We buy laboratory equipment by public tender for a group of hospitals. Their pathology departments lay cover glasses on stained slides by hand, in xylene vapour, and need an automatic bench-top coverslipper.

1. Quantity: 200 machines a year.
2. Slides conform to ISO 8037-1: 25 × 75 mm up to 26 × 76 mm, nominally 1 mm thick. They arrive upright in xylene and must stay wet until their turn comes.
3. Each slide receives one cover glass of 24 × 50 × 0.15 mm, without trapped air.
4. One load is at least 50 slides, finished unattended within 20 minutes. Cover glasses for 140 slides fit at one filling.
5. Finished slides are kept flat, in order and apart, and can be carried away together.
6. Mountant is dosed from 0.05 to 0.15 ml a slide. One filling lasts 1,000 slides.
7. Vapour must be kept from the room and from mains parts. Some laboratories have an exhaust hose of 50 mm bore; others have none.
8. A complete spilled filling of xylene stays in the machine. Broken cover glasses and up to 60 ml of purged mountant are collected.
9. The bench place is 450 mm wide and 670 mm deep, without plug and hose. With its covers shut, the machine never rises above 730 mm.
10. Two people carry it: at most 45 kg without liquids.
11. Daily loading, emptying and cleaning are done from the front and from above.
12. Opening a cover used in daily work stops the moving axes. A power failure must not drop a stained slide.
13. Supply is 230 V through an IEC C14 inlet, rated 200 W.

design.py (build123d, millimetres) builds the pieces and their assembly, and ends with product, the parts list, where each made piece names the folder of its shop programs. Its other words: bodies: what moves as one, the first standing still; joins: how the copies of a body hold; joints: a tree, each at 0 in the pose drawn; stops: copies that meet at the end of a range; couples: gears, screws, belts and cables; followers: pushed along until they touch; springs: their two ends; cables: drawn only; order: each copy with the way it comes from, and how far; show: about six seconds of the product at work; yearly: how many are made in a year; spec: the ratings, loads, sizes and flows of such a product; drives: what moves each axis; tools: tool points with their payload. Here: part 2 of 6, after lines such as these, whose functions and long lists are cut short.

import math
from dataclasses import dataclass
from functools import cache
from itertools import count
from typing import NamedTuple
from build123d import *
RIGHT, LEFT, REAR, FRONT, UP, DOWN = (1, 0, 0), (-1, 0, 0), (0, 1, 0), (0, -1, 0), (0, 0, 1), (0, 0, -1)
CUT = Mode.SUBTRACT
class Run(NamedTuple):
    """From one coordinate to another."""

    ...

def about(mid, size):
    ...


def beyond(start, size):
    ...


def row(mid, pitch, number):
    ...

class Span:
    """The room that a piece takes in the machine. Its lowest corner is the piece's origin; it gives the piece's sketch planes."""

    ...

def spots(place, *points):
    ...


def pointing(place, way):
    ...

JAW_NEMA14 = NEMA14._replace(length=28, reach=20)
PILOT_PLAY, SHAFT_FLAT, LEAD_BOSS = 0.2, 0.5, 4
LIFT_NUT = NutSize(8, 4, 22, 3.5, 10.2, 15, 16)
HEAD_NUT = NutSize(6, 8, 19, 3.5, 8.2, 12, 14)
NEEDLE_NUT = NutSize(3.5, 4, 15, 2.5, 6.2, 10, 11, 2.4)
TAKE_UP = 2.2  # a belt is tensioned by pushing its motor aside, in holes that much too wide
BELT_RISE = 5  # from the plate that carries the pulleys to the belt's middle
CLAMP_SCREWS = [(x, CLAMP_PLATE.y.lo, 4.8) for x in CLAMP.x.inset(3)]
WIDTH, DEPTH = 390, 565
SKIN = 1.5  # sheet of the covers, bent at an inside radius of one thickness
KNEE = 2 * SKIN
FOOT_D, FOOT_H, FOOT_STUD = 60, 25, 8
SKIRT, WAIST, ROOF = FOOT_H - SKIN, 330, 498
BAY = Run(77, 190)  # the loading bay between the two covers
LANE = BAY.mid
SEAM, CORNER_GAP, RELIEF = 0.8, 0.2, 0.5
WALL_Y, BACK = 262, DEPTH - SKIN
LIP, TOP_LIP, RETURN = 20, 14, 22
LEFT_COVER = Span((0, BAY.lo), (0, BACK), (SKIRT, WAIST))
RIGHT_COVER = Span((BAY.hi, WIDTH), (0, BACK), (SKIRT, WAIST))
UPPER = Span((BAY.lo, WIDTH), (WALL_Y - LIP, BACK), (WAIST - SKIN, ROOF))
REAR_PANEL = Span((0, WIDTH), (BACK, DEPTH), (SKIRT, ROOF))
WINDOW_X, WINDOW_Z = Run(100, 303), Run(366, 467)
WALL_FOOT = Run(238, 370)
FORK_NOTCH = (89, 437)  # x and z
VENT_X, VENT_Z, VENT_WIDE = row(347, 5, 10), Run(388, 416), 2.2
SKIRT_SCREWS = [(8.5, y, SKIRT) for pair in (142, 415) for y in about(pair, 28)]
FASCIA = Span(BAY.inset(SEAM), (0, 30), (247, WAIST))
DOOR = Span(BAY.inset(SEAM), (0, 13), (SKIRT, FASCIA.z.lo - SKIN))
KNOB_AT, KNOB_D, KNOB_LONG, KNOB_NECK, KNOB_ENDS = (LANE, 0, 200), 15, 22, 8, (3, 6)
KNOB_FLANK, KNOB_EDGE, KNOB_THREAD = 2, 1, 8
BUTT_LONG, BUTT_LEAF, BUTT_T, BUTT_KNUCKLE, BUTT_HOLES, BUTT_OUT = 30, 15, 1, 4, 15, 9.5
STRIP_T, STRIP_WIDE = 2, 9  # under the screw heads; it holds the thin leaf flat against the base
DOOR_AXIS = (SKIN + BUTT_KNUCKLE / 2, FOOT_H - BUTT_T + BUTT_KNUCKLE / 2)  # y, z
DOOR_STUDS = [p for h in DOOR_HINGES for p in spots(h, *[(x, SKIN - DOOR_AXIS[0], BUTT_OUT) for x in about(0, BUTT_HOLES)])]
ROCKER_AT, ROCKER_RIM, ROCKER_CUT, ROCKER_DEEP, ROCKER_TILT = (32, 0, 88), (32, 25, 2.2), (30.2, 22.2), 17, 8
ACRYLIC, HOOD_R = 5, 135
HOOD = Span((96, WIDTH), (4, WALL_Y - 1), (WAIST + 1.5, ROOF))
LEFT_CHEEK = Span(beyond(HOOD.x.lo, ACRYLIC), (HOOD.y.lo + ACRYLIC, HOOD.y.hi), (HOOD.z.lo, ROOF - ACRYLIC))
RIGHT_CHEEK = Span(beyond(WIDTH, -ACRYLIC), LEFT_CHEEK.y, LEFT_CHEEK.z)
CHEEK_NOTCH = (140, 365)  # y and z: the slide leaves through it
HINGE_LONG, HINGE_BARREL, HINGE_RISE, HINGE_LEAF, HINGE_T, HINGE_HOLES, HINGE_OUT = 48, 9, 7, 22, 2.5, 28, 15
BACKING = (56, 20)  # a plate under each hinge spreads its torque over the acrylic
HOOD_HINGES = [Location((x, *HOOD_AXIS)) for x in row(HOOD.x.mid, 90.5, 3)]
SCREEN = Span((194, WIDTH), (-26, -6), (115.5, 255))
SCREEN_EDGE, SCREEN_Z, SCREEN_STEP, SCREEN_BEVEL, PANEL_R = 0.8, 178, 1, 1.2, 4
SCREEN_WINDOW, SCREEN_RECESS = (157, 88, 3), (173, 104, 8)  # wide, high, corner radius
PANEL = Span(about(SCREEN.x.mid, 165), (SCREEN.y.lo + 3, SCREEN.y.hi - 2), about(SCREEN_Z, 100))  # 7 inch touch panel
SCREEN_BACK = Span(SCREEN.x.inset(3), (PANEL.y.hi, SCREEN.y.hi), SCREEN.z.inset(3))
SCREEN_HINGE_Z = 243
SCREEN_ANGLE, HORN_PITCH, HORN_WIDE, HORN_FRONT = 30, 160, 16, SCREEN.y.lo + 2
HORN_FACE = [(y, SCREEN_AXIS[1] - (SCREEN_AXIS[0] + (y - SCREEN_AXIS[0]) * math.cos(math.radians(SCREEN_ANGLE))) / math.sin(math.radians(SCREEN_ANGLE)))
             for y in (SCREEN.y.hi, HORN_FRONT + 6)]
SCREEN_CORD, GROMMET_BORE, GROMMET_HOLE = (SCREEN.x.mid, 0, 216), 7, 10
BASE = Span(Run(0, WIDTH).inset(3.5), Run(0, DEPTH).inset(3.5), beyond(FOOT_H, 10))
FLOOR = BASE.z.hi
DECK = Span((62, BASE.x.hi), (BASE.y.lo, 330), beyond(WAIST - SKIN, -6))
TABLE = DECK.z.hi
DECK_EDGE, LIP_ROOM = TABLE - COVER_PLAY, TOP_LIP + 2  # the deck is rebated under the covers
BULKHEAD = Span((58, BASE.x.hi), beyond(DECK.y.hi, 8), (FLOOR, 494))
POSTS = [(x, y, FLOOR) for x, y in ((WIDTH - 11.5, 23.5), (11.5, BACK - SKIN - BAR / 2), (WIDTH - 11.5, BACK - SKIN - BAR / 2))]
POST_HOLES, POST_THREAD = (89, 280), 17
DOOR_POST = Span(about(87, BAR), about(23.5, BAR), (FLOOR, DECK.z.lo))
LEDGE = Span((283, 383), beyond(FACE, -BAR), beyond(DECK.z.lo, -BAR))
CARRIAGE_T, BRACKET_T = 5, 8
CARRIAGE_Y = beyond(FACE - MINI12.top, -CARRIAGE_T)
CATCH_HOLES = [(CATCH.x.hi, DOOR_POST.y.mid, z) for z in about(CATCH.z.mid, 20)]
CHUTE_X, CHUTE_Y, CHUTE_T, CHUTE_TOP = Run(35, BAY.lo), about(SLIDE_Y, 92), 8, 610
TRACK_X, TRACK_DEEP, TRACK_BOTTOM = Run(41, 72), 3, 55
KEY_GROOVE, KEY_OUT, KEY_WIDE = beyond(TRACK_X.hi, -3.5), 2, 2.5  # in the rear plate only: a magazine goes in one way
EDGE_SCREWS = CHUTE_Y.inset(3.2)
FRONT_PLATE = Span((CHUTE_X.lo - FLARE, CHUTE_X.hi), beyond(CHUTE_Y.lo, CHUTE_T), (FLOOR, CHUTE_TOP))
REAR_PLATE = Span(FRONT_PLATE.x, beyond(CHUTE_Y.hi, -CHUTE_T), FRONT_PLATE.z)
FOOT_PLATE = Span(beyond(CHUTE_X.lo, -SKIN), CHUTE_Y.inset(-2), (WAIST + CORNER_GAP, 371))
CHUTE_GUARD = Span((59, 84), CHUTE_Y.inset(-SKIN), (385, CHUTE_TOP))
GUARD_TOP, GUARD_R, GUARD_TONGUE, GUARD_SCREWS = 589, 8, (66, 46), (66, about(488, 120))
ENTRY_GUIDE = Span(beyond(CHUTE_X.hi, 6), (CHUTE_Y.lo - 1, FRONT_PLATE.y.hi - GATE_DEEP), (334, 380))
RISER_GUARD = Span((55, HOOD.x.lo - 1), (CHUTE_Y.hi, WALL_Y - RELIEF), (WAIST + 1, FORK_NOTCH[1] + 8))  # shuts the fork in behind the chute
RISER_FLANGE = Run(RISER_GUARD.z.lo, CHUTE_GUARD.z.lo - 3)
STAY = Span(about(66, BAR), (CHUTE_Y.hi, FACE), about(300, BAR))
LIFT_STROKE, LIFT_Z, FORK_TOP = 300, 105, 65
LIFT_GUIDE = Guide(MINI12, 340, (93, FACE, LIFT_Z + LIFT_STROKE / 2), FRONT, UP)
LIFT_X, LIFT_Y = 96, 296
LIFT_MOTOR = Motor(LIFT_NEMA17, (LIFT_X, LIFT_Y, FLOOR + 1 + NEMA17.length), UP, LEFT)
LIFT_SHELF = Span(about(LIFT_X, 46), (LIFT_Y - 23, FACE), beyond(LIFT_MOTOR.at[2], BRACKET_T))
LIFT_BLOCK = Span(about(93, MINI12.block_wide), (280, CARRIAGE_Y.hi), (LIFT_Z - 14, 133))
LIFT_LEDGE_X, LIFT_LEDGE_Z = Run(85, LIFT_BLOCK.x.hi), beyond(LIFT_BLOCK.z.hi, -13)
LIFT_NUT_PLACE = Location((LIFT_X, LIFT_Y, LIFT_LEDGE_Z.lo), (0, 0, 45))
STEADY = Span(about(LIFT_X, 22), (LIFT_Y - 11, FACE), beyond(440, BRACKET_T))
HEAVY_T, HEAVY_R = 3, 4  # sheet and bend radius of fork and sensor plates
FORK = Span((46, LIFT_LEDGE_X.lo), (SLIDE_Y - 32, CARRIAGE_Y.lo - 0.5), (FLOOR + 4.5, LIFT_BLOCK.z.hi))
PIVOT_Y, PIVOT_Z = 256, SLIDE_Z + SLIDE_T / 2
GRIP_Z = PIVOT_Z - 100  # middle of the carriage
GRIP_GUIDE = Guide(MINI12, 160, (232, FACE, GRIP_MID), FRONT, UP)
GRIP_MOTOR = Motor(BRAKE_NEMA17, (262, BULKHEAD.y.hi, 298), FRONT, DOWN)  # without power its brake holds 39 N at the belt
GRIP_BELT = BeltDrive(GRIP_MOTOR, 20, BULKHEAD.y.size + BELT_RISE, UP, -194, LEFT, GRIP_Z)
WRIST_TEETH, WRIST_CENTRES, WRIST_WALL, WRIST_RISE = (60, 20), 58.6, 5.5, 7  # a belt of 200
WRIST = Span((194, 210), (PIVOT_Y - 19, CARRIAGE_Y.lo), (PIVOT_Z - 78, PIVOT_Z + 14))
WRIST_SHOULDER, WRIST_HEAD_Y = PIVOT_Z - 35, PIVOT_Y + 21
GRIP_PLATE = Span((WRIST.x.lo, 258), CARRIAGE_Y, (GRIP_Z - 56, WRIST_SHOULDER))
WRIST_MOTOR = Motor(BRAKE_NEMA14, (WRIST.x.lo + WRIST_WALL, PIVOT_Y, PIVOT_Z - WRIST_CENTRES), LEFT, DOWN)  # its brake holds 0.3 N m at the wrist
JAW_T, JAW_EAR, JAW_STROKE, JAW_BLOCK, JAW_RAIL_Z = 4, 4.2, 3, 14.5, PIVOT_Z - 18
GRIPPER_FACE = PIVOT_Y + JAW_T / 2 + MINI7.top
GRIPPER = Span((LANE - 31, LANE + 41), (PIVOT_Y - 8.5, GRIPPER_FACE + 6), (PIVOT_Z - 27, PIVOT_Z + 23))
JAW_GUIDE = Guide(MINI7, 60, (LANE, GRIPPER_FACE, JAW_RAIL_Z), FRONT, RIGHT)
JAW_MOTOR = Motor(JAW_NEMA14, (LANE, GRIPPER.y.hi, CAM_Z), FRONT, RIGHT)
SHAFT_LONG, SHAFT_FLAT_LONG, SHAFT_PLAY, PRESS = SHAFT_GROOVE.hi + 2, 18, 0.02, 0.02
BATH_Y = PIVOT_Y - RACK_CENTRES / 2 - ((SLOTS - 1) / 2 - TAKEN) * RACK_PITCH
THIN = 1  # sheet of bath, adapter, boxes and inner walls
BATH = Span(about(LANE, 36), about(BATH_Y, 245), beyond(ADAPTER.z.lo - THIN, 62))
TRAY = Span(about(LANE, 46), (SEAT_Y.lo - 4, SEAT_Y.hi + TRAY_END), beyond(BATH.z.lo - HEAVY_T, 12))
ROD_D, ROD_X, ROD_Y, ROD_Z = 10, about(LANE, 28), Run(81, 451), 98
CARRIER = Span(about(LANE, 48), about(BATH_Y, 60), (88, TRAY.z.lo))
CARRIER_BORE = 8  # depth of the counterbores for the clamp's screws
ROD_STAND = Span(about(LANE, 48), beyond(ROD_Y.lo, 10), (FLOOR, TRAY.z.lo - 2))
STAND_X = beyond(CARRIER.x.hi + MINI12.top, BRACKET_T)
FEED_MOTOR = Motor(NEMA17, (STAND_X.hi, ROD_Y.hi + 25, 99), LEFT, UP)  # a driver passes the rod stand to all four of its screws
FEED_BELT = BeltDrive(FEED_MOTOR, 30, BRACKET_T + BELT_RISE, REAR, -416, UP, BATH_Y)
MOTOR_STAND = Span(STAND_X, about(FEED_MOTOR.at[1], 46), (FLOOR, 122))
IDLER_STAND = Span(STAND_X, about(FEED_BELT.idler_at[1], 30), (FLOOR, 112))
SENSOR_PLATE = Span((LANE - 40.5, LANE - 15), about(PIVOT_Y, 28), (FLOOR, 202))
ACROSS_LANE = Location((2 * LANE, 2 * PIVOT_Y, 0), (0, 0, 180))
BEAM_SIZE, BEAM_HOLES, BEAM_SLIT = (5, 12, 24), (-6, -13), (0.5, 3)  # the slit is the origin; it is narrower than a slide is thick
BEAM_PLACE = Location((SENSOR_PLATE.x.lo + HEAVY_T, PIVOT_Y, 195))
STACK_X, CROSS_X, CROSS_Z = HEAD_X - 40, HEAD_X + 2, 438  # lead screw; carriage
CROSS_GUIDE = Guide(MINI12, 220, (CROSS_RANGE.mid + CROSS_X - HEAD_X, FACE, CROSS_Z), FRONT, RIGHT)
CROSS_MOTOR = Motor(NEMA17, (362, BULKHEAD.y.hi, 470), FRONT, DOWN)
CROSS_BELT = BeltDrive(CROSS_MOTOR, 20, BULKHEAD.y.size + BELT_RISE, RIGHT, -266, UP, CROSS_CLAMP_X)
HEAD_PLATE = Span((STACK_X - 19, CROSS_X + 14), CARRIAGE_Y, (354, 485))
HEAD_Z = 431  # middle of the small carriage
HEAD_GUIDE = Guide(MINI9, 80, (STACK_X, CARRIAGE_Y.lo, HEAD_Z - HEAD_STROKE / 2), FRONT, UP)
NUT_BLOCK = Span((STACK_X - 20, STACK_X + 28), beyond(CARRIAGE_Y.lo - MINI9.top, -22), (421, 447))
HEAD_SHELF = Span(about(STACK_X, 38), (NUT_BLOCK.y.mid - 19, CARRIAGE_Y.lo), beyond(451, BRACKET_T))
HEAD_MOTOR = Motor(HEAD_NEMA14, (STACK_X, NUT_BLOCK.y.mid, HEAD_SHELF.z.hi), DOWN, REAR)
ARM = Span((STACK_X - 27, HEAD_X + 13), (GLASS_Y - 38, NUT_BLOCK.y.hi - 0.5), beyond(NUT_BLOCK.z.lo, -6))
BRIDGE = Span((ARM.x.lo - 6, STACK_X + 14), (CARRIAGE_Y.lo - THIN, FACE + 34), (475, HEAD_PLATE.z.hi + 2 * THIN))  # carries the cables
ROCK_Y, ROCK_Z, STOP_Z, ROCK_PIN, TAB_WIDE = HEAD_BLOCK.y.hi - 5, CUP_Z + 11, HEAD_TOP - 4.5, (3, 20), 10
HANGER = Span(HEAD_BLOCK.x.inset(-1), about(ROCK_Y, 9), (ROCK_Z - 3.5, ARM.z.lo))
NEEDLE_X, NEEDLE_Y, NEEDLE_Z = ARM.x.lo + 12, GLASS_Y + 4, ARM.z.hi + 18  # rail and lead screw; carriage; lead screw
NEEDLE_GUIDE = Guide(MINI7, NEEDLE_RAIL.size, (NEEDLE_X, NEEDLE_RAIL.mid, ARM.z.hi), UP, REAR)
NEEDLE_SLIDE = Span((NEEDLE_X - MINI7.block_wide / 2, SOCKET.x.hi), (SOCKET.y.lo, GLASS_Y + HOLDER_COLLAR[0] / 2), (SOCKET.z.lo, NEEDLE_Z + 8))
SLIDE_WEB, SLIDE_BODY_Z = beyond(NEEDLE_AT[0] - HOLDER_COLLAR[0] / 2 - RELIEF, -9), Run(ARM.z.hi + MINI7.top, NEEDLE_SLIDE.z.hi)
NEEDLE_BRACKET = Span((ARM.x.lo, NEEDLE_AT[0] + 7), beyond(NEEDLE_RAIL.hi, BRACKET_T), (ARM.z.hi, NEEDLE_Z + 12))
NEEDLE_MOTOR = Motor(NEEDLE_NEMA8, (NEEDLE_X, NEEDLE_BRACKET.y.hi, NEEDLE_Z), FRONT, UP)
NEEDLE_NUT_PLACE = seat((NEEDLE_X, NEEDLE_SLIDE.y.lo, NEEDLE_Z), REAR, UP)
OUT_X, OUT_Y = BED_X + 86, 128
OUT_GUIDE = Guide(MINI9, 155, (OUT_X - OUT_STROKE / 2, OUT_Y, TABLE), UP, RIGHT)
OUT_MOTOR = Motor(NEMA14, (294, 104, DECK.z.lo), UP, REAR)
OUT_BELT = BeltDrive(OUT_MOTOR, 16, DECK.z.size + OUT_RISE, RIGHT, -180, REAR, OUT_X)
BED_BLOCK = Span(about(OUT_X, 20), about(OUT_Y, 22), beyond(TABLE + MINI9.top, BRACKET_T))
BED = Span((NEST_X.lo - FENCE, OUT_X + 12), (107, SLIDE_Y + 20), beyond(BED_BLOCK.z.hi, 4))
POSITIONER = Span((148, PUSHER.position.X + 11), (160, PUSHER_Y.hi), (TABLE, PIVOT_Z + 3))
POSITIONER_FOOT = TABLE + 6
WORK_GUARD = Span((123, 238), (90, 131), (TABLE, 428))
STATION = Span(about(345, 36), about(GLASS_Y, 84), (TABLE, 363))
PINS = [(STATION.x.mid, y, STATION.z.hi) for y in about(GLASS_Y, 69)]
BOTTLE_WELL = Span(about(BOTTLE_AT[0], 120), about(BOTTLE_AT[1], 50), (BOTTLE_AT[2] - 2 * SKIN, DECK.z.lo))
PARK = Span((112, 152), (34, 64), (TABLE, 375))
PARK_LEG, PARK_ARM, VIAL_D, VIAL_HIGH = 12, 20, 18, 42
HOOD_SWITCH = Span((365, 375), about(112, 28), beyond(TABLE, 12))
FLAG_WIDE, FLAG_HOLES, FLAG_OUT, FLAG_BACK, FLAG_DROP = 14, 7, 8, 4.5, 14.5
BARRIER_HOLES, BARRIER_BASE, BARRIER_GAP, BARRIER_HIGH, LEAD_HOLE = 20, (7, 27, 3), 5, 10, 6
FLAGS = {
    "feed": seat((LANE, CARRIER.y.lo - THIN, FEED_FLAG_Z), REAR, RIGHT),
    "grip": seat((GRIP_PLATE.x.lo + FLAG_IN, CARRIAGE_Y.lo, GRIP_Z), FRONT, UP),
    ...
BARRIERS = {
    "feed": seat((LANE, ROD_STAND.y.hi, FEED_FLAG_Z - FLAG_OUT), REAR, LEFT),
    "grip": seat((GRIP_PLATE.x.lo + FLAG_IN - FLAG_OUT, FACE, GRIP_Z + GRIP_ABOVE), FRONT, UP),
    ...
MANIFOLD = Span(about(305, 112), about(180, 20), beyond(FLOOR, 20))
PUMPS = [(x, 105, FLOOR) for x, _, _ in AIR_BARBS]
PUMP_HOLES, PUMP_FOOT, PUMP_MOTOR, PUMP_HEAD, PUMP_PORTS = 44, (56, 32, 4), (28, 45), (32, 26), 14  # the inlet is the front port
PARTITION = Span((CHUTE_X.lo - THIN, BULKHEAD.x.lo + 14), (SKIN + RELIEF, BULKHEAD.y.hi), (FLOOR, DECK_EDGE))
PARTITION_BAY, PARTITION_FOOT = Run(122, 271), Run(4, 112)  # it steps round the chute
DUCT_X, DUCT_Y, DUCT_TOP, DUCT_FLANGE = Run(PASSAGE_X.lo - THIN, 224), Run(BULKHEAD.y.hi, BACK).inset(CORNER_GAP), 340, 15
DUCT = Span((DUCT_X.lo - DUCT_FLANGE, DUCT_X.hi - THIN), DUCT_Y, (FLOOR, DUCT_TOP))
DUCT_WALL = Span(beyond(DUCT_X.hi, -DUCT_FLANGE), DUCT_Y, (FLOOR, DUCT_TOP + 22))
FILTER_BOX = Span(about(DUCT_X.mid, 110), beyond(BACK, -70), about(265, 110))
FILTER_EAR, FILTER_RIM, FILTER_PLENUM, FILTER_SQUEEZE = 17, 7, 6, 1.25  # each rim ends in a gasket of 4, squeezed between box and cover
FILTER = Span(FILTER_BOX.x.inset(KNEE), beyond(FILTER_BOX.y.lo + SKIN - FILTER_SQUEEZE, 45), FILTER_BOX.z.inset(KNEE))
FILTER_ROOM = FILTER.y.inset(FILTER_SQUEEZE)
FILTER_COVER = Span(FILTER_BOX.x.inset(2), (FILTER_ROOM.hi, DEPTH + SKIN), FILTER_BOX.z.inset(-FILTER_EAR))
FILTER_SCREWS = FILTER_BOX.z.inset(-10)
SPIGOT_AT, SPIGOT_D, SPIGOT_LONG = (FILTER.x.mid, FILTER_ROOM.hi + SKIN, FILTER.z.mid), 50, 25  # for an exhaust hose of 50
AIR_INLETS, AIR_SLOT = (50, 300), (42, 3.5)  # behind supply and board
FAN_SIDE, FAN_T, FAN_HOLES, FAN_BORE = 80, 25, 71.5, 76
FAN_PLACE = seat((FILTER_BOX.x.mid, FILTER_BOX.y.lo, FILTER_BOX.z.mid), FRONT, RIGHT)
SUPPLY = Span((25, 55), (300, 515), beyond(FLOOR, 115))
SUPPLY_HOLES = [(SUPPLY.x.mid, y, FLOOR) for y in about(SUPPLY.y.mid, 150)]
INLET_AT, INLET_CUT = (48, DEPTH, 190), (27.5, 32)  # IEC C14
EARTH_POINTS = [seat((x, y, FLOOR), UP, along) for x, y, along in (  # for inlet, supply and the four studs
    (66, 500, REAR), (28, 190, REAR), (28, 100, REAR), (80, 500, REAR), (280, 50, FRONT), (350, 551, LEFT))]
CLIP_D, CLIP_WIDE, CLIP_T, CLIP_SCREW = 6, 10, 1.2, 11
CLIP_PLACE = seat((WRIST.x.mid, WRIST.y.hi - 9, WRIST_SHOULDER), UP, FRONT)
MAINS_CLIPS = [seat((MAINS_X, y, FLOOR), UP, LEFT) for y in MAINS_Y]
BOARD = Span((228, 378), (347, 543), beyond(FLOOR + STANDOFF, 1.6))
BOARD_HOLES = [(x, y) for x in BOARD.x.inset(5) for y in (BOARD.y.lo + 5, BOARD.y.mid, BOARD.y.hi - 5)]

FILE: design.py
LOAD_SOCKETS = dict(zip(("vacuum pump", "vacuum valve", "pressure valve", "pressure pump", "dosing valve"), ((364, y) for y in row(403, 14, 5))), brake=(303, 362))
OTHER_SOCKETS = {"screen": (364, 464), "hood": (364, 478), "door": (364, 492), "supply": (352, 530), "fan": (351, 362), "wrist brake": (311, 362)}


# ---------------------------------------------------------------- screws

CAP, BUTTON, SUNK = "ISO4762", "ISO7380", "ISO10642"
SCREW_NAMES = {CAP: "Cap screw", BUTTON: "Button screw", SUNK: "Countersunk screw"}
PITCH = {2: 0.4, 3: 0.5, 4: 0.7, 5: 0.8, 8: 1.25, 45: 4}
CLEARANCE = {2: 2.4, 3: 3.4, 4: 4.5, 5: 5.5}
HEADS = {CAP: {2: (3.8, 2), 3: (5.5, 3), 4: (7, 4), 5: (8.5, 5)}, BUTTON: {3: (5.7, 1.65), 4: (7.6, 2.2)},
         SUNK: {3: (6.72, 1.86), 4: (8.96, 2.48), 5: (11.2, 3.1)}}
KEYS = {CAP: {2: 1.5, 3: 2.5, 4: 3, 5: 4}, BUTTON: {3: 2, 4: 2.5}, SUNK: {3: 2, 4: 2.5, 5: 3}}
CLINCH = {3: (4.2, 6.3, 1.5), 4: (5.4, 7.9, 2)}  # hole, body, height
WASHER, LARGE_WASHER = (7, 0.5), (9, 0.8)
# The screws on the moving axes and all set screws are fitted with thread locker, the air plugs and fittings with sealant.


@dataclass
class Screws:
    """A set of like screws: where their heads bear, the way they come from, what they pass and what they are tapped into."""

    kind: str
    d: float
    length: int
    way: tuple
    points: list
    through: tuple = ()
    into: Span = None
    blind: bool = False
    body: str = "frame"
    wide: bool = False  # in wide holes under large washers, so that the part can be set

    @property
    def piece(self):
        return f"{SCREW_NAMES[self.kind]} M{self.d}x{self.length}"


def from_below(points):
    return [(x, y, BASE.z.lo) for x, y, *_ in points]


def flag_screws(axis, into, body, length=6, turned=False):
    place = FLAGS[axis] * Location((0, 0, THIN), (180, 0, 0)) if turned else FLAGS[axis]
    return Screws(BUTTON, 3, length, pointing(place, UP), spots(place, *[(x, 0, THIN) for x in about(0, FLAG_HOLES)]), (), into, turned, body)


def barrier_screws(axis, into, body="frame", length=8):
    holes = spots(BARRIERS[axis], *[(0, y, BARRIER_BASE[2]) for y in about(0, BARRIER_HOLES)])
    return Screws(CAP, 3, length, pointing(BARRIERS[axis], UP), holes, (), into, False, body)


def motor_screws(motor, plate, thick, length, body="frame"):
    return Screws(CAP, motor.size.screw, length, motor.shaft, motor.holes(thick), (plate,), body=body)


def belt_motor_screws(motor, plate, thick, length, body="frame"):
    return Screws(BUTTON, motor.size.screw, length, motor.shaft, motor.holes(thick + LARGE_WASHER[1]), (plate,), body=body, wide=True)


def clamp_screws(belt, body):
    return Screws(BUTTON, 3, 8, pointing(belt.clamp, FRONT), spots(belt.clamp, *CLAMP_SCREWS), body=body)


def idler_screw(belt, d, length, into):
    return Screws(CAP, d, length, belt.motor.shaft, spots(belt.idler, (0, 0, BELT_RISE)), (), into)


def hinge_holes(side):
    return [p for h in HOOD_HINGES for p in spots(h, *[(x, side * HINGE_OUT, HINGE_T - HINGE_RISE) for x in about(0, HINGE_HOLES)])]


BEAM_SCREWS = spots(BEAM_PLACE, *[(BEAM_SIZE[0], 0, z) for z in BEAM_HOLES])
SENSOR_FOOT = [(SENSOR_PLATE.x.hi - 7, y, FLOOR + HEAVY_T) for y in about(PIVOT_Y, 14)]
UPPER_NUTS = [(x, BACK - SKIN, z) for x in UPPER.x.inset(12) for z in (350, 478)]

SCREWS = {
    # frame
    "bulkhead": Screws(CAP, 4, 20, DOWN, from_below((x, BULKHEAD.y.mid) for x in (68, 98, 200, 280, 360)), (BASE,), BULKHEAD, True),
    "posts": Screws(SUNK, 5, 25, DOWN, from_below([*POSTS, (DOOR_POST.x.mid, DOOR_POST.y.mid)]), (BASE,)),
    "ledge": Screws(CAP, 4, 20, REAR, [(x, BULKHEAD.y.hi, LEDGE.z.mid) for x in LEDGE.x.inset(14)], (BULKHEAD,), LEDGE),
    "deck front": Screws(SUNK, 5, 20, UP, [(POSTS[0][0], POSTS[0][1], DECK_EDGE), (DOOR_POST.x.mid, DOOR_POST.y.mid, TABLE)], (DECK,)),
    "deck rear": Screws(CAP, 4, 16, UP, [(x, LEDGE.y.mid, TABLE) for x in LEDGE.x.inset(28)], (DECK,), LEDGE),
    "catch": Screws(CAP, 3, 20, RIGHT, CATCH_HOLES, (), DOOR_POST),
    # chute
    "front plate": Screws(CAP, 4, 20, DOWN, from_below((x, FRONT_PLATE.y.mid) for x in CHUTE_X.inset(14)), (BASE,), FRONT_PLATE, True),
    "rear plate": Screws(CAP, 4, 20, DOWN, from_below((x, REAR_PLATE.y.mid) for x in CHUTE_X.inset(14)), (BASE,), REAR_PLATE, True),
    "stay front": Screws(SUNK, 4, 16, FRONT, [(KEY_GROOVE.lo - 5, REAR_PLATE.y.lo + TRACK_DEEP, STAY.z.mid)], (REAR_PLATE,), STAY, True),
    "stay rear": Screws(CAP, 4, 20, REAR, [(STAY.x.mid, BULKHEAD.y.hi, STAY.z.mid)], (BULKHEAD,), STAY, True),
    "guard front": Screws(BUTTON, 4, 6, FRONT, [(GUARD_SCREWS[0], CHUTE_GUARD.y.lo, z) for z in GUARD_SCREWS[1]], (CHUTE_GUARD,), FRONT_PLATE),
    "guard rear": Screws(BUTTON, 4, 6, REAR, [(GUARD_SCREWS[0], CHUTE_GUARD.y.hi, z) for z in GUARD_SCREWS[1]], (CHUTE_GUARD,), REAR_PLATE),
    "foot plate front": Screws(BUTTON, 3, 6, LEFT, [(FOOT_PLATE.x.lo, EDGE_SCREWS.lo, z) for z in FOOT_PLATE.z.inset(7.5)], (FOOT_PLATE,), FRONT_PLATE, True),
    "foot plate rear": Screws(BUTTON, 3, 6, LEFT, [(FOOT_PLATE.x.lo, EDGE_SCREWS.hi, z) for z in FOOT_PLATE.z.inset(7.5)], (FOOT_PLATE,), REAR_PLATE, True),
    "entry guide": Screws(BUTTON, 3, 10, RIGHT, [(ENTRY_GUIDE.x.hi, EDGE_SCREWS.lo, z) for z in ENTRY_GUIDE.z.inset(7)], (ENTRY_GUIDE,), FRONT_PLATE, True),
    "riser guard": Screws(BUTTON, 3, 6, REAR, [(RISER_GUARD.x.lo + 7, CHUTE_Y.hi + SKIN, z) for z in RISER_FLANGE.inset(9)], (RISER_GUARD,), REAR_PLATE),
    # magazine lift
    "lift rail": Screws(CAP, 3, 10, FRONT, LIFT_GUIDE.holes, (), BULKHEAD),
    "lift shelf": Screws(CAP, 4, 20, REAR, [(x, BULKHEAD.y.hi, LIFT_SHELF.z.mid) for x in (80, 101)], (BULKHEAD,), LIFT_SHELF, True),
    "lift motor": motor_screws(LIFT_MOTOR, LIFT_SHELF, BRACKET_T, 12),
    "lift block": Screws(CAP, 3, 8, FRONT, LIFT_GUIDE.block_holes(LIFT_Z, CARRIAGE_T), (LIFT_BLOCK,), body="fork"),
    "lift nut": Screws(CAP, 3, 16, UP, spots(LIFT_NUT_PLACE, *[(x, 0, LIFT_LEDGE_Z.size) for x in about(0, LIFT_NUT.holes)]), (LIFT_BLOCK,), body="fork"),
    "fork": Screws(BUTTON, 3, 10, LEFT, [(FORK.x.hi - HEAVY_T, y, LIFT_LEDGE_Z.mid) for y in about(LIFT_Y, 21)], (FORK,), LIFT_BLOCK, True, "fork"),
    "steady": Screws(CAP, 4, 20, REAR, [(x, BULKHEAD.y.hi, STEADY.z.mid) for x in about(LIFT_X, 12)], (BULKHEAD,), STEADY, True),
    "lift barrier": barrier_screws("lift", BASE),
    # bath feed
    "rod stands": Screws(CAP, 4, 20, DOWN, from_below((x, y) for x in ROD_STAND.x.inset(5) for y in ROD_Y.inset(ROD_STAND.y.size / 2)), (BASE,), ROD_STAND, True),
    "motor stand": Screws(CAP, 4, 20, DOWN, from_below((STAND_X.mid, y) for y in MOTOR_STAND.y.inset(8)), (BASE,), MOTOR_STAND, True),
    "idler stand": Screws(CAP, 4, 20, DOWN, from_below((STAND_X.mid, y) for y in IDLER_STAND.y.inset(7)), (BASE,), IDLER_STAND, True),
    "feed motor": belt_motor_screws(FEED_MOTOR, MOTOR_STAND, BRACKET_T, 12),
    "feed idler": idler_screw(FEED_BELT, 5, 16, IDLER_STAND),
    "feed belt": clamp_screws(FEED_BELT, "bath"),
    "feed clamp": Screws(CAP, 3, 45, LEFT, FEED_BELT.clamp_holes(CARRIER.x.size - CARRIER_BORE), (CARRIER,), body="bath"),
    "feed flag": flag_screws("feed", CARRIER, "bath", turned=True),
    "feed barrier": barrier_screws("feed", ROD_STAND),
    "tray": Screws(SUNK, 3, 10, UP, [(x, y, BATH.z.lo) for x in about(LANE, 20) for y in about(BATH_Y, 34)], (TRAY,), CARRIER, True, "bath"),
    "sensor plates": Screws(CAP, 4, 12, UP, SENSOR_FOOT + spots(ACROSS_LANE, *SENSOR_FOOT), (SENSOR_PLATE,), BASE),
    "beam sender": Screws(CAP, 3, 8, RIGHT, BEAM_SCREWS, (), SENSOR_PLATE),
    "beam receiver": Screws(CAP, 3, 8, LEFT, spots(ACROSS_LANE, *BEAM_SCREWS)),
    # gripper
    "grip rail": Screws(CAP, 3, 10, FRONT, GRIP_GUIDE.holes, (), BULKHEAD),
    "grip motor": belt_motor_screws(GRIP_MOTOR, BULKHEAD, BULKHEAD.y.size, 12),
    "grip idler": idler_screw(GRIP_BELT, 5, 16, BULKHEAD),
    "grip barrier": barrier_screws("grip", BULKHEAD),
    "grip plate": Screws(CAP, 3, 8, FRONT, GRIP_GUIDE.block_holes(GRIP_Z, CARRIAGE_T), (GRIP_PLATE,), body="wrist"),
    "grip belt": clamp_screws(GRIP_BELT, "wrist"),
    "grip clamp": Screws(CAP, 3, 10, FRONT, GRIP_BELT.clamp_holes(CARRIAGE_T), (GRIP_PLATE,), body="wrist"),
    "grip flag": flag_screws("grip", GRIP_PLATE, "wrist"),
    "wrist block": Screws(CAP, 3, 12, REAR, [(WRIST.x.mid, CARRIAGE_Y.hi, z) for z in row((WRIST.z.lo + WRIST_SHOULDER) / 2, 15, 3)], (GRIP_PLATE,), WRIST, True, "wrist"),
    "wrist motor": belt_motor_screws(WRIST_MOTOR, WRIST, WRIST_WALL, 10, "wrist"),
    "clip": Screws(BUTTON, 4, 8, UP, spots(CLIP_PLACE, (CLIP_SCREW, 0, 2 * CLIP_T)), (), WRIST, True, "wrist"),
    "jaw motor": Screws(SUNK, JAW_NEMA14.screw, 10, FRONT, JAW_MOTOR.holes(GRIPPER.y.hi - GRIPPER_FACE), (GRIPPER,), body="gripper"),
    "jaw rail": Screws(CAP, 2, 6, FRONT, JAW_GUIDE.holes, (), GRIPPER, body="gripper"),
    "right jaw": Screws(CAP, 2, 6, FRONT, JAW_GUIDE.block_holes(LANE + JAW_BLOCK, JAW_T), body="right jaw"),
    "left jaw": Screws(CAP, 2, 6, FRONT, JAW_GUIDE.block_holes(LANE - JAW_BLOCK, JAW_T), body="left jaw"),
    # head
    "cross rail": Screws(CAP, 3, 10, FRONT, CROSS_GUIDE.holes, (), BULKHEAD),
    "cross motor": belt_motor_screws(CROSS_MOTOR, BULKHEAD, BULKHEAD.y.size, 12),
    "cross idler": idler_screw(CROSS_BELT, 5, 16, BULKHEAD),
    "cross barrier": barrier_screws("cross", BULKHEAD),
    "head plate": Screws(CAP, 3, 8, FRONT, CROSS_GUIDE.block_holes(CROSS_X, CARRIAGE_T), (HEAD_PLATE,), body="traverse"),
    "cross belt": clamp_screws(CROSS_BELT, "traverse"),
    "cross clamp": Screws(CAP, 3, 10, FRONT, CROSS_BELT.clamp_holes(CARRIAGE_T), (HEAD_PLATE,), body="traverse"),
    "bridge": Screws(BUTTON, 3, 6, FRONT, [(x, BRIDGE.y.lo, BRIDGE.z.lo + 4.5) for x in about(STACK_X, 16)], (BRIDGE,), HEAD_PLATE, body="traverse"),
    "cross flag": flag_screws("cross", HEAD_PLATE, "traverse"),
    "head rail": Screws(CAP, 3, 8, FRONT, HEAD_GUIDE.holes, (), HEAD_PLATE, body="traverse"),
    "head barrier": barrier_screws("head", HEAD_PLATE, "traverse", 6),
    "head shelf": Screws(CAP, 3, 12, REAR, [(x, CARRIAGE_Y.hi, HEAD_SHELF.z.mid) for x in about(STACK_X, 15)], (HEAD_PLATE,), HEAD_SHELF, True, "traverse"),
    "head motor": motor_screws(HEAD_MOTOR, HEAD_SHELF, BRACKET_T, 12, "traverse"),
    "nut block": Screws(CAP, 3, 25, FRONT, HEAD_GUIDE.block_holes(HEAD_Z, NUT_BLOCK.y.size), (NUT_BLOCK,), body="head"),
    "arm": Screws(CAP, 3, 35, DOWN, [(STACK_X, y, ARM.z.lo) for y in about(NUT_BLOCK.y.mid, HEAD_NUT.holes)], (ARM, NUT_BLOCK), body="head"),
    "head flag": flag_screws("head", NUT_BLOCK, "head"),
    "hanger": Screws(CAP, 3, 12, UP, [(x, ROCK_Y, ARM.z.hi) for x in HANGER.x.inset(3)], (ARM,), HANGER, True, "head"),
    # needle stroke
    "needle rail": Screws(CAP, 2, 8, UP, NEEDLE_GUIDE.holes, (), ARM, body="head"),
    "needle bracket": Screws(CAP, 3, 12, DOWN, [(x, NEEDLE_BRACKET.y.mid, ARM.z.lo) for x in beyond(NEEDLE_X, 22)], (ARM,), NEEDLE_BRACKET, True, "head"),

    "needle motor": motor_screws(NEEDLE_MOTOR, NEEDLE_BRACKET, BRACKET_T, 10, "head"),
    "needle slide": Screws(CAP, 2, 20, UP, NEEDLE_GUIDE.block_holes(NEEDLE_Y, SLIDE_BODY_Z.size), (NEEDLE_SLIDE,), body="needle"),
    "needle nut": Screws(CAP, 2, 8, FRONT, spots(NEEDLE_NUT_PLACE, *[(x, 0, -NEEDLE_NUT.thick) for x in about(0, NEEDLE_NUT.holes)]), (), NEEDLE_SLIDE, True, "needle"),
    # outfeed and deck
    "out rail": Screws(CAP, 3, 8, UP, OUT_GUIDE.holes, (), DECK),
    "out motor": belt_motor_screws(OUT_MOTOR, DECK, DECK.z.size, 10),
    "out idler": idler_screw(OUT_BELT, 3, 20, DECK),
    "out barrier": barrier_screws("out", DECK, length=12),
    "bed": Screws(CAP, 3, 14, UP, OUT_GUIDE.block_holes(OUT_X, BRACKET_T + HEAVY_T), (BED, BED_BLOCK), body="bed"),
    "out belt": clamp_screws(OUT_BELT, "bed"),
    "out clamp": Screws(CAP, 3, 8, UP, OUT_BELT.clamp_holes(HEAVY_T), (BED,), body="bed"),
    "out flag": flag_screws("out", BED, "bed", 4),
    "positioner": Screws(SUNK, 3, 12, UP, [(x, POSITIONER.y.mid, POSITIONER_FOOT) for x in (166, 182)], (POSITIONER,), DECK),
    "work guard": Screws(BUTTON, 3, 6, UP, [(x, WORK_GUARD.y.lo + 10, TABLE + SKIN) for x in WORK_GUARD.x.inset(15)], (WORK_GUARD,), DECK),
    "station": Screws(CAP, 4, 16, DOWN, [(x, y, DECK.z.lo) for x in about(STATION.x.mid, 20) for _, y, _ in PINS], (DECK,), STATION, True),
    "park": Screws(CAP, 4, 16, DOWN, [(PARK.x.hi - PARK_LEG / 2, y, DECK.z.lo) for y in PARK.y.inset(7)], (DECK,), PARK, True),
    "bottle well": Screws(BUTTON, 4, 8, DOWN, [(x, y, DECK.z.lo - SKIN) for x in BOTTLE_WELL.x.inset(8) for y in BOTTLE_WELL.y.inset(10)], (BOTTLE_WELL,), DECK),
    "hood switch": Screws(CAP, 3, 16, UP, [(HOOD_SWITCH.x.mid, y, HOOD_SWITCH.z.hi) for y in HOOD_SWITCH.y.inset(6)], (), DECK),
    # air and electrics
    "manifold": Screws(CAP, 4, 20, DOWN, from_below((MANIFOLD.x.mid, y) for y in about(MANIFOLD.y.mid, 10)), (BASE,), MANIFOLD, True),
    "pumps": Screws(CAP, 4, 12, UP, [(x + out, y, z + PUMP_FOOT[2]) for x, y, z in PUMPS for out in about(0, PUMP_HOLES)], (), BASE),
    "supply": Screws(CAP, 4, 14, DOWN, from_below(SUPPLY_HOLES), (BASE,)),
    "earth": Screws(CAP, 4, 10, UP, [spots(place, (0, 0, 1.5))[0] for place in EARTH_POINTS], (), BASE),
    "board": Screws(CAP, 3, 6, UP, [(x, y, BOARD.z.hi) for x, y in BOARD_HOLES]),
    "fan": Screws(CAP, 3, 30, FRONT, spots(FAN_PLACE, *[(x, y, FAN_T) for x in about(0, FAN_HOLES) for y in about(0, FAN_HOLES)])),
    "filter box": Screws(BUTTON, 3, 6, REAR, [(x, DEPTH, z) for x in FILTER_BOX.x.inset(12) for z in FILTER_SCREWS], (REAR_PANEL,)),
    "filter cover": Screws(BUTTON, 3, 6, REAR, [(FILTER_BOX.x.mid, FILTER_COVER.y.hi, z) for z in FILTER_SCREWS], (FILTER_COVER, REAR_PANEL)),
    "duct wall": Screws(BUTTON, 4, 8, UP, [(DUCT_WALL.x.lo + 6, y, FLOOR + THIN) for y in DUCT_Y.inset(30)], (DUCT_WALL,), BASE),
    "duct foot": Screws(BUTTON, 4, 8, UP, [(DUCT.x.lo + 6, y, FLOOR + THIN) for y in DUCT_Y.inset(30)], (DUCT,), BASE),
    "duct lip": Screws(BUTTON, 3, 6, RIGHT, [(DUCT_X.hi, y, DUCT_TOP - 9) for y in DUCT_Y.inset(40)], (DUCT_WALL,)),
    "partition front": Screws(BUTTON, 3, 6, LEFT, [(PARTITION.x.lo, EDGE_SCREWS.lo, z) for z in PARTITION.z.inset(50)], (PARTITION,), FRONT_PLATE, True),
    "partition rear": Screws(BUTTON, 3, 6, LEFT, [(PARTITION.x.lo, EDGE_SCREWS.hi, z) for z in PARTITION.z.inset(50)], (PARTITION,), REAR_PLATE, True),
    "partition foot": Screws(BUTTON, 4, 8, UP, [(PARTITION.x.hi - 6, y, FLOOR + THIN) for y in PARTITION_FOOT.inset(15)], (PARTITION,), BASE),
    "mains clips": Screws(BUTTON, 4, 8, UP, [spots(place, (CLIP_SCREW, 0, 2 * CLIP_T))[0] for place in MAINS_CLIPS], (), BASE),
    # covers
    "left cover": Screws(CAP, 4, 10, DOWN, SKIRT_SCREWS, (LEFT_COVER,), BASE),
    "right cover": Screws(CAP, 4, 10, DOWN, [(x, LIP / 2, SKIRT) for x in (207, 342)] + [(WIDTH - LIP / 2, y, SKIRT) for y in row(270, 170, 3)], (RIGHT_COVER,), BASE),
    "fascia": Screws(BUTTON, 4, 6, UP, [(x, FASCIA.y.hi - 8, WAIST) for x in about(LANE + 8, 60)], (FASCIA,), DECK),
    "wall": Screws(BUTTON, 4, 6, UP, [(x, WALL_Y - 12, WAIST) for x in WALL_FOOT.inset(22)], (UPPER,), DECK),
    "rear panel": Screws(BUTTON, 4, 12, REAR, [(x, DEPTH, z) for x, _, _ in POSTS[1:] for z in POST_HOLES], (REAR_PANEL, LEFT_COVER, RIGHT_COVER)),
    "rear panel top": Screws(BUTTON, 4, 6, REAR, [(x, DEPTH, z) for x, _, z in UPPER_NUTS], (REAR_PANEL,)),
    "door hinges": Screws(CAP, 3, 8, DOWN, [(x, DOOR_AXIS[0] + BUTT_OUT, FOOT_H - BUTT_T - STRIP_T) for x, _, _ in DOOR_STUDS], (), BASE),
    "knob": Screws(BUTTON, 4, 8, REAR, [(LANE, SKIN, KNOB_AT[2])], (DOOR,), body="door"),
    "hood hinges": Screws(SUNK, 3, 6, UP, hinge_holes(1)),
    "hood": Screws(SUNK, 3, 16, UP, hinge_holes(-1), (HOOD,), body="hood"),
    "screen hinge": Screws(BUTTON, 3, 5, REAR, [(x, SKIN + LARGE_WASHER[1], SCREEN_HINGE_Z) for x in row(SCREEN.x.mid, 16, 3)], (RIGHT_COVER,), wide=True),
    "screen leaf": Screws(BUTTON, 3, 5, FRONT, [(x, SCREEN_BACK.y.lo, SCREEN_HINGE_Z) for x in row(SCREEN.x.mid, 16, 3)], (SCREEN_BACK,), body="screen"),
    "screen back": Screws(BUTTON, 3, 8, REAR, [(x, SCREEN.y.hi, z) for x in SCREEN.x.inset(9) for z in SCREEN.z.inset(9)], (SCREEN_BACK,), SCREEN, True, "screen"),
}
FAN_NUTS = [(x, FILTER_BOX.y.lo + SKIN, z) for x, _, z in SCREWS["fan"].points]
EAR_NUTS = [(x, BACK - SKIN, z) for key in ("filter box", "filter cover") for x, _, z in SCREWS[key].points]
DUCT_NUTS = [(x - 2 * THIN, y, z) for x, y, z in SCREWS["duct lip"].points]


class Dowels(NamedTuple):
    """Two pins that are pressed into one piece and stand out of it. In its mate the first finds a reamed hole, the second a slot that points at that hole."""

    size: tuple
    points: list
    holder: Span
    mate: Span
    way: tuple
    out: float
    deep = property(lambda self: self.out + RELIEF)
    wide = property(lambda self: self.size[0] + SLOT_PLAY)
    along = property(lambda self: (Vector(self.points[1]) - Vector(self.points[0])).normalized())

    @property
    def root(self):
        """The ends of the slot's middle line, as deep as the slopes of its lead-in would meet."""
        middle = Vector(self.points[1]) + Vector(self.way) * (self.wide / 2 + LEAD_IN)
        return [middle + self.along * end for end in about(0, SLOT_RUN)]


FRAME_DOWEL, ARM_DOWEL = (4, 16), (3, 10)
FRAME_DOWEL_OUT, ARM_DOWEL_OUT, SLOT_RUN, SLOT_PLAY = 6, 5, 2, 0.05
FRAME_DOWELS = [Dowels(FRAME_DOWEL, [(x, plate.y.mid, FLOOR) for x in pair], plate, BASE, DOWN, FRAME_DOWEL_OUT)
                for plate, pair in ((BULKHEAD, (83, 320)), (FRONT_PLATE, CHUTE_X.inset(5)), (REAR_PLATE, CHUTE_X.inset(5)))]
ARM_DOWELS = Dowels(ARM_DOWEL, [(NUT_BLOCK.x.lo + 5, y, ARM.z.hi) for y in NUT_BLOCK.y.inset(4)], ARM, NUT_BLOCK, UP, ARM_DOWEL_OUT)
DOWELS = [*FRAME_DOWELS, ARM_DOWELS]


# ---------------------------------------------------------------- features that the pieces share

OWN = Span((0, 0), (0, 0), (0, 0))  # for a piece that is drawn about its own origin
ABOVE, BELOW = (Align.CENTER, Align.CENTER, Align.MIN), (Align.CENTER, Align.CENTER, Align.MAX)
LEAD_IN, DRILL_POINT, THROUGH = 0.3, 118, 12


def rectangle(u, v, r=0, mode=Mode.ADD):
    u, v = Run(*u), Run(*v)
    with Locations((u.mid, v.mid)):
        if r:
            RectangleRounded(u.size, v.size, r, mode=mode)
        else:
            Rectangle(u.size, v.size, mode=mode)


def circles(points, d, mode=CUT):
    with Locations(*points):
        Circle(d / 2, mode=mode)


def outline(*corners, mode=Mode.ADD):
    """A polygon; a third number rounds that corner."""
    with BuildSketch(mode=Mode.PRIVATE) as shape:
        Polygon(*[corner[:2] for corner in corners], align=None)
        for u, v, r in (corner for corner in corners if len(corner) == 3):
            fillet(shape.vertices().sort_by_distance((u, v, 0))[0], r)
    add(shape.sketch, mode=mode)


def block(span, x=None, y=None, z=None, mode=Mode.ADD):
    x, y, z = Run(*x or span.x), Run(*y or span.y), Run(*z or span.z)
    with Locations(Vector(x.mid, y.mid, z.mid) - span.corner):
        Box(x.size, y.size, z.size, mode=mode)


def disc(d, z, at=(0, 0), mode=Mode.ADD):
    with Locations((*at, z[0])):
        Cylinder(d / 2, z[1] - z[0], align=ABOVE, mode=mode)


def hexagon(across, z, mode=Mode.ADD):
    with BuildSketch(Plane.XY.offset(z[0])) as section:
        RegularPolygon(across / 2, 6, major_radius=False)
    extrude(section.sketch, z[1] - z[0], mode=mode)


def turned(*corners, mode=Mode.ADD):
    """A body of revolution about z, from radii and heights."""
    with BuildSketch(Plane.XZ) as section:
        outline(*corners)
    revolve(section.sketch, Axis.Z, mode=mode)


def bent(span, along, run, points, t=SKIN, r=None):
    """A strip of sheet with square bends. The points lie on one face, and the metal is inside the first bend."""
    run, r = Run(*run), r or t
    plane = {"x": span.side(run.lo), "y": span.front(run.hi), "z": span.plan(run.lo)}[along]
    near = [Vector(point) for point in points]
    legs = [(b - a).normalized() for a, b in zip(near, near[1:])]
    turns = [round(a.cross(b).Z) for a, b in zip(legs, legs[1:])]
    sides = [Vector(-leg.Y, leg.X) * t * turns[0] for leg in legs]
    far = [p + shift for p, shift in zip(near, [sides[0], *(a + b for a, b in zip(sides, sides[1:])), sides[-1]])]

    def face(corners, outer):
        radii = [(), *[(r + t if turn == outer else r,) for turn in turns], ()]
        return [(p.X, p.Y, *radius) for p, radius in zip(corners, radii)]

    with BuildSketch(plane) as section:
        outline(*face(near, turns[0]), *reversed(face(far, -turns[0])))
    extrude(section.sketch, run.size)


def channel(span, along, top, t, r=None, run=None):
    """The floor of a tray with two opposite walls bent up."""
    across, length = (span.y, span.x) if along == "x" else (span.x, span.y)
    bent(span, along, run or length.inset(t + (r or t)), [(across.lo, top), (across.lo, span.z.lo), (across.hi, span.z.lo), (across.hi, top)], t, r)


def mouths(span, points, way, down=0):
    return Locations(*[Plane(Vector(point) - span.corner - Vector(way) * down, z_dir=way).location for point in points])


def drill(span, points, way, d, deep):
    """Holes that are entered from the side `way`."""
    with mouths(span, points, way):
        Cylinder(d / 2, deep, align=BELOW, mode=CUT)


def drill_blind(span, points, way, d, deep):
    drill(span, points, way, d, deep)
    with mouths(span, points, way, deep):
        Cone(0, d / 2, d / 2 / math.tan(math.radians(DRILL_POINT / 2)), align=BELOW, mode=CUT)


def countersink(span, points, way, d, wide):
    with mouths(span, points, way):
        Cone(d / 2, wide / 2, (wide - d) / 2, align=BELOW, mode=CUT)


def ream(span, points, way, d, deep):
    drill(span, points, way, d, deep)
    countersink(span, points, way, d, d + 2 * LEAD_IN)


def tap_blind(span, points, way, d, deep):
    drill(span, points, way, d, deep)
    drill_blind(span, points, way, d - PITCH[d], deep + 2 * PITCH[d])


def vee(span, ends, way, high):
    """A groove of 90 degrees with round ends, from the two ends of its root; it opens toward `way`."""
    run = Vector(ends[1]) - Vector(ends[0])
    with BuildSketch(span.plane(ends[0], way, run)) as section:
        outline((0, 0), (high, -high), (high, high))
    extrude(section.sketch, run.length, mode=CUT)
    with mouths(span, ends, way):
        Cone(0, high, high, align=ABOVE, mode=CUT)


def screw_holes(span):
    """Clearance holes, countersinks, threads and reamed holes for all the screws and dowels that pass or enter a piece."""
    for pins in DOWELS:
        (d, long), (hole, slot), back = pins.size, pins.points, -Vector(pins.way)
        if span is pins.holder:
            drill_blind(span, pins.points, pins.way, d - 0.2, long - pins.out + 1.5)
            ream(span, pins.points, pins.way, d - PRESS, long - pins.out + 1.5)
        elif span is pins.mate:
            drill_blind(span, [hole], back, d - 0.2, pins.deep + 0.7)
            ream(span, [hole], back, d + PRESS, pins.deep)
            with BuildSketch(span.plane(slot, pins.along, pins.way)) as mouth:
                SlotCenterToCenter(SLOT_RUN, pins.wide)
            extrude(mouth.sketch, pins.deep, mode=CUT)
            vee(span, pins.root, back, pins.wide / 2 + LEAD_IN)
    for s in SCREWS.values():
        if span in s.through:
            drill(span, s.points, s.way, s.d + TAKE_UP if s.wide else CLEARANCE[s.d], s.length)
            if s.kind == SUNK:
                countersink(span, s.points, s.way, s.d, HEADS[SUNK][s.d][0])
        elif span is s.into and s.blind:
            tap_blind(span, s.points, s.way, s.d, s.length + 2 * PITCH[s.d])
        elif span is s.into:
            drill(span, s.points, s.way, s.d, s.length + THROUGH)


def pilot(span, motor, more=0):
    drill(span, spots(motor.place, (0, 0, THROUGH)), motor.shaft, motor.size.pilot + PILOT_PLAY + more, THROUGH)


def xz(points):
    return [(x, z) for x, _, z in points]


def xy(points):
    return [point[:2] for point in points]


# ---------------------------------------------------------------- covers

EAR = KNEE + RELIEF  # a flange widens from here on, to close the corner


@cache
def make_left_cover():
    s = LEFT_COVER
    with BuildPart() as cover:
        bent(s, "y", s.y.inset(KNEE), [(s.x.hi, WAIST), (0, WAIST), (0, SKIRT), (LIP, SKIRT)])
        bent(s, "z", s.z.inset(KNEE), [(s.x.hi, 0), (0, 0), (0, BACK), (RETURN, BACK)])
        block(s, (EAR, s.x.hi), s.y, (TABLE, WAIST))
        block(s, (EAR, s.x.hi), (0, SKIN), (SKIRT, TABLE - CORNER_GAP))
        block(s, (CHUTE_X.lo - RELIEF, s.x.hi), CHUTE_Y.inset(-RELIEF), (TABLE, WAIST), CUT)
        block(s, about(ROCKER_AT[0], ROCKER_CUT[1]), (0, SKIN), about(ROCKER_AT[2], ROCKER_CUT[0]), CUT)
        screw_holes(s)
    return cover.part


@cache
def make_right_cover():
    s = RIGHT_COVER
    with BuildPart() as cover:
        bent(s, "z", s.z.inset(KNEE), [(s.x.lo, 0), (WIDTH, 0), (WIDTH, BACK), (WIDTH - RETURN, BACK)])
        bent(s, "x", (s.x.lo, WIDTH - KNEE), [(TOP_LIP, WAIST), (0, WAIST), (0, SKIRT), (LIP, SKIRT)])
        bent(s, "y", s.y.inset(KNEE), [(WIDTH - TOP_LIP, WAIST), (WIDTH, WAIST), (WIDTH, SKIRT), (WIDTH - LIP, SKIRT)])
        with BuildSketch(s.plan()):  # mitres of the lips
            with Locations(Location((WIDTH - KNEE, KNEE), 135)):
                rectangle((-RELIEF, 2 * LIP), about(0, 2 * CORNER_GAP))
        extrude(amount=s.z.size, mode=CUT)
        drill(s, [SCREEN_CORD], FRONT, GROMMET_HOLE, SKIN)
        screw_holes(s)
    return cover.part


@cache
def make_upper_housing():
    s, inside = UPPER, WALL_Y + SKIN
    with BuildPart() as housing:
        bent(s, "y", Run(WALL_Y, BACK).inset(KNEE), [(s.x.lo, WAIST), (s.x.lo, ROOF), (WIDTH, ROOF), (WIDTH, WAIST)])
        bent(s, "x", s.x.inset(KNEE), [(WALL_Y, TABLE + KNEE), (WALL_Y, ROOF), (BACK, ROOF)])
        bent(s, "x", WALL_FOOT, [(inside, WINDOW_Z.lo), (inside, TABLE), (s.y.lo, TABLE)])
        for x, inward in zip(s.x, (1, -1)):
            bent(s, "z", (WAIST, ROOF - EAR), [(x, BACK - LIP), (x, BACK), (x + inward * RETURN, BACK)])
            block(s, beyond(x, inward * SKIN), beyond(WALL_Y, KNEE), (WAIST, ROOF - EAR))
        block(s, s.x.inset(SKIN + CORNER_GAP), (WALL_Y, inside), (TABLE + KNEE, ROOF - EAR))
        with BuildSketch(s.front(inside)):
            outline((WINDOW_X.lo, TABLE), (WALL_FOOT.lo, TABLE), (WALL_FOOT.lo, WINDOW_Z.lo, 4), (WINDOW_X.hi, WINDOW_Z.lo, 4),
                    (WINDOW_X.hi, WINDOW_Z.hi, 1), (WINDOW_X.lo, WINDOW_Z.hi, 1))
            outline((s.x.lo + SKIN, TABLE), (FORK_NOTCH[0], TABLE), (*FORK_NOTCH, 3), (s.x.lo + SKIN, FORK_NOTCH[1]))
            with Locations(*[(x, VENT_Z.mid) for x in VENT_X]):
                SlotOverall(VENT_Z.size, VENT_WIDE, rotation=90)
        extrude(amount=SKIN, mode=CUT)
        drill(s, hinge_holes(1), UP, CLINCH[3][0], HINGE_T + SKIN)
        drill(s, UPPER_NUTS, FRONT, CLINCH[4][0], SKIN)
        screw_holes(s)
    return housing.part


@cache
def make_rear_panel():
    s = REAR_PANEL
    with BuildPart() as panel:
        with BuildSketch(s.front()):
            outline((0, SKIRT, KNEE), (WIDTH, SKIRT, KNEE), (WIDTH, ROOF, KNEE), (BAY.lo, ROOF, KNEE), (BAY.lo, WAIST), (0, WAIST, KNEE))
            rectangle(about(INLET_AT[0], INLET_CUT[0]), about(INLET_AT[2], INLET_CUT[1]), 1.5, CUT)
            rectangle(FILTER_BOX.x.inset(SKIN), FILTER_BOX.z.inset(SKIN), 2, CUT)
            with Locations(*[(x, z) for inlet in AIR_INLETS for x in row(inlet, 8, 6) for z in about(SUPPLY.z.mid, 50)]):
                SlotOverall(*AIR_SLOT, rotation=90, mode=CUT)
        extrude(amount=SKIN)
        screw_holes(s)
    return panel.part


@cache
def make_fascia():
    s = FASCIA
    with BuildPart() as fascia:
        bent(s, "x", s.x, [(s.y.hi, WAIST), (0, WAIST), (0, s.z.lo), (DOOR.y.hi, s.z.lo)])
        screw_holes(s)
    return fascia.part


@cache
def make_door():
    s = DOOR
    with BuildPart() as door:
        bent(s, "z", (SKIRT, s.z.hi - KNEE), [(s.x.lo, s.y.hi), (s.x.lo, 0), (s.x.hi, 0), (s.x.hi, s.y.hi)])
        bent(s, "x", s.x.inset(KNEE), [(0, SKIRT), (0, s.z.hi), (s.y.hi, s.z.hi)])
        screw_holes(s)
    return door.part


@cache
def make_hinge_strip():
    with BuildPart() as strip:
        with BuildSketch():
            RectangleRounded(BUTT_LONG, STRIP_WIDE, 1)
            circles([(x, 0) for x in about(0, BUTT_HOLES)], CLEARANCE[3])
        extrude(amount=STRIP_T)
    return strip.part


@cache
def make_knob():
    r, neck, foot, head = KNOB_D / 2, KNOB_NECK / 2, KNOB_ENDS[0], KNOB_LONG - KNOB_ENDS[1]
    with BuildPart() as knob:
        turned((0, 0), (r, 0), (r, foot), (neck, foot + KNOB_FLANK), (neck, head - KNOB_FLANK), (r, head), (r, KNOB_LONG, KNOB_EDGE), (0, KNOB_LONG))
        tap_blind(OWN, [(0, 0, 0)], DOWN, 4, KNOB_THREAD)
    return knob.part


@cache
def make_hood_shell():
    s = HOOD
    with BuildPart() as shell:
        bent(s, "x", s.x, [(s.y.lo, s.z.lo), (s.y.lo, ROOF), (s.y.hi, ROOF)], ACRYLIC, HOOD_R - ACRYLIC)
        screw_holes(s)
    return shell.part


@cache
def make_backing_plate():
    with BuildPart() as plate:
        with BuildSketch():
            RectangleRounded(*BACKING, 4)
            circles([(x, 0) for x in about(0, HINGE_HOLES)], CLEARANCE[3])
        extrude(amount=SKIN)
    return plate.part


def cheek(s):
    outline((s.y.lo, s.z.lo), (s.y.hi, s.z.lo), (s.y.hi, s.z.hi), (s.y.lo, s.z.hi, HOOD_R - ACRYLIC))


@cache
def make_right_cheek():
    with BuildPart() as side:
        with BuildSketch(RIGHT_CHEEK.side()):
            cheek(RIGHT_CHEEK)
        extrude(amount=ACRYLIC)
    return side.part


@cache
def make_left_cheek():
    s = LEFT_CHEEK
    with BuildPart() as side:
        with BuildSketch(s.side()):
            cheek(s)
            rectangle((CHEEK_NOTCH[0], DEPTH), (0, CHEEK_NOTCH[1]), 10, CUT)
        extrude(amount=ACRYLIC)
    return side.part


@cache
def make_screen_case():
    s, play = SCREEN, 0.2
    with BuildPart() as case:
        with BuildSketch(s.front()):
            rectangle(s.x, s.z, 2)
        extrude(amount=s.y.size)
        chamfer(case.faces().sort_by(Axis.Y)[0].edges(), SCREEN_EDGE)
        for (wide, high, r), deep in ((SCREEN_RECESS, SCREEN_STEP), (SCREEN_WINDOW, PANEL.y.lo - s.y.lo)):
            with BuildSketch(s.front(s.y.lo + deep)):
                rectangle(about(s.x.mid, wide), about(SCREEN_Z, high), r)
            extrude(amount=deep, mode=CUT)
        step = case.faces().filter_by(Axis.Y).sort_by(Axis.Y)[1]
        chamfer(step.inner_wires()[0].edges(), SCREEN_BEVEL)
        with BuildSketch(s.front()):  # rebate for the back
            rectangle(SCREEN_BACK.x.inset(-play), SCREEN_BACK.z.inset(-play), PANEL_R + play)
        extrude(amount=SCREEN_BACK.y.size, mode=CUT)
        with BuildSketch(s.front()):  # rooms for the panel and for the hinge's screws
            rectangle(PANEL.x.inset(-play), PANEL.z.inset(-play), PANEL_R + play)
            rectangle(PANEL.x.inset(4), (PANEL.z.hi + 3, s.z.hi - 5), PANEL_R + play)
        extrude(amount=s.y.hi - PANEL.y.lo, mode=CUT)
        for x in about(s.x.mid, HORN_PITCH):
            with BuildSketch(s.side(x - HORN_WIDE / 2)):
                outline((HORN_FRONT, s.z.hi - 2), (s.y.hi, s.z.hi - 2), *HORN_FACE, (HORN_FRONT, HORN_FACE[1][1], 3))
            extrude(amount=HORN_WIDE)
        screw_holes(s)
    return case.part


@cache
def make_screen_back():
    s = SCREEN_BACK
    with BuildPart() as back:
        with BuildSketch(s.front()):
            rectangle(s.x, s.z, PANEL_R)
            circles(xz([SCREEN_CORD]), GROMMET_HOLE)
        extrude(amount=s.y.size)
        screw_holes(s)
    return back.part


@cache
def make_filter_box():
    s = FILTER_BOX
    with BuildPart() as box:
        bent(s, "x", s.x.inset(KNEE), [(BACK, s.z.lo - FILTER_EAR), (BACK, s.z.lo + SKIN), (FILTER_ROOM.lo, s.z.lo + SKIN),
                                       (FILTER_ROOM.lo, s.z.hi - SKIN), (BACK, s.z.hi - SKIN), (BACK, s.z.hi + FILTER_EAR)])
        bent(s, "z", s.z.inset(KNEE), [(s.x.lo, BACK), (s.x.lo, s.y.lo), (s.x.hi, s.y.lo), (s.x.hi, BACK)])
        drill(s, spots(FAN_PLACE, (0, 0, 0)), FRONT, FAN_BORE, SKIN)
        drill(s, FAN_NUTS, REAR, CLINCH[3][0], SKIN)
        drill(s, EAR_NUTS, FRONT, CLINCH[3][0], SKIN)
    return box.part


@cache
def make_filter_cover():
    s, well = FILTER_COVER, FILTER.z.inset(SKIN)
    with BuildPart() as cover:
        bent(s, "x", s.x, [(s.y.hi, s.z.lo), (s.y.hi, well.lo), (SPIGOT_AT[1], well.lo), (SPIGOT_AT[1], well.hi), (s.y.hi, well.hi), (s.y.hi, s.z.hi)])
        drill(s, [SPIGOT_AT], REAR, SPIGOT_D - 2 * SKIN, SKIN)
        drill(s, SCREWS["filter box"].points, FRONT, 7, SKIN)
        screw_holes(s)
    return cover.part
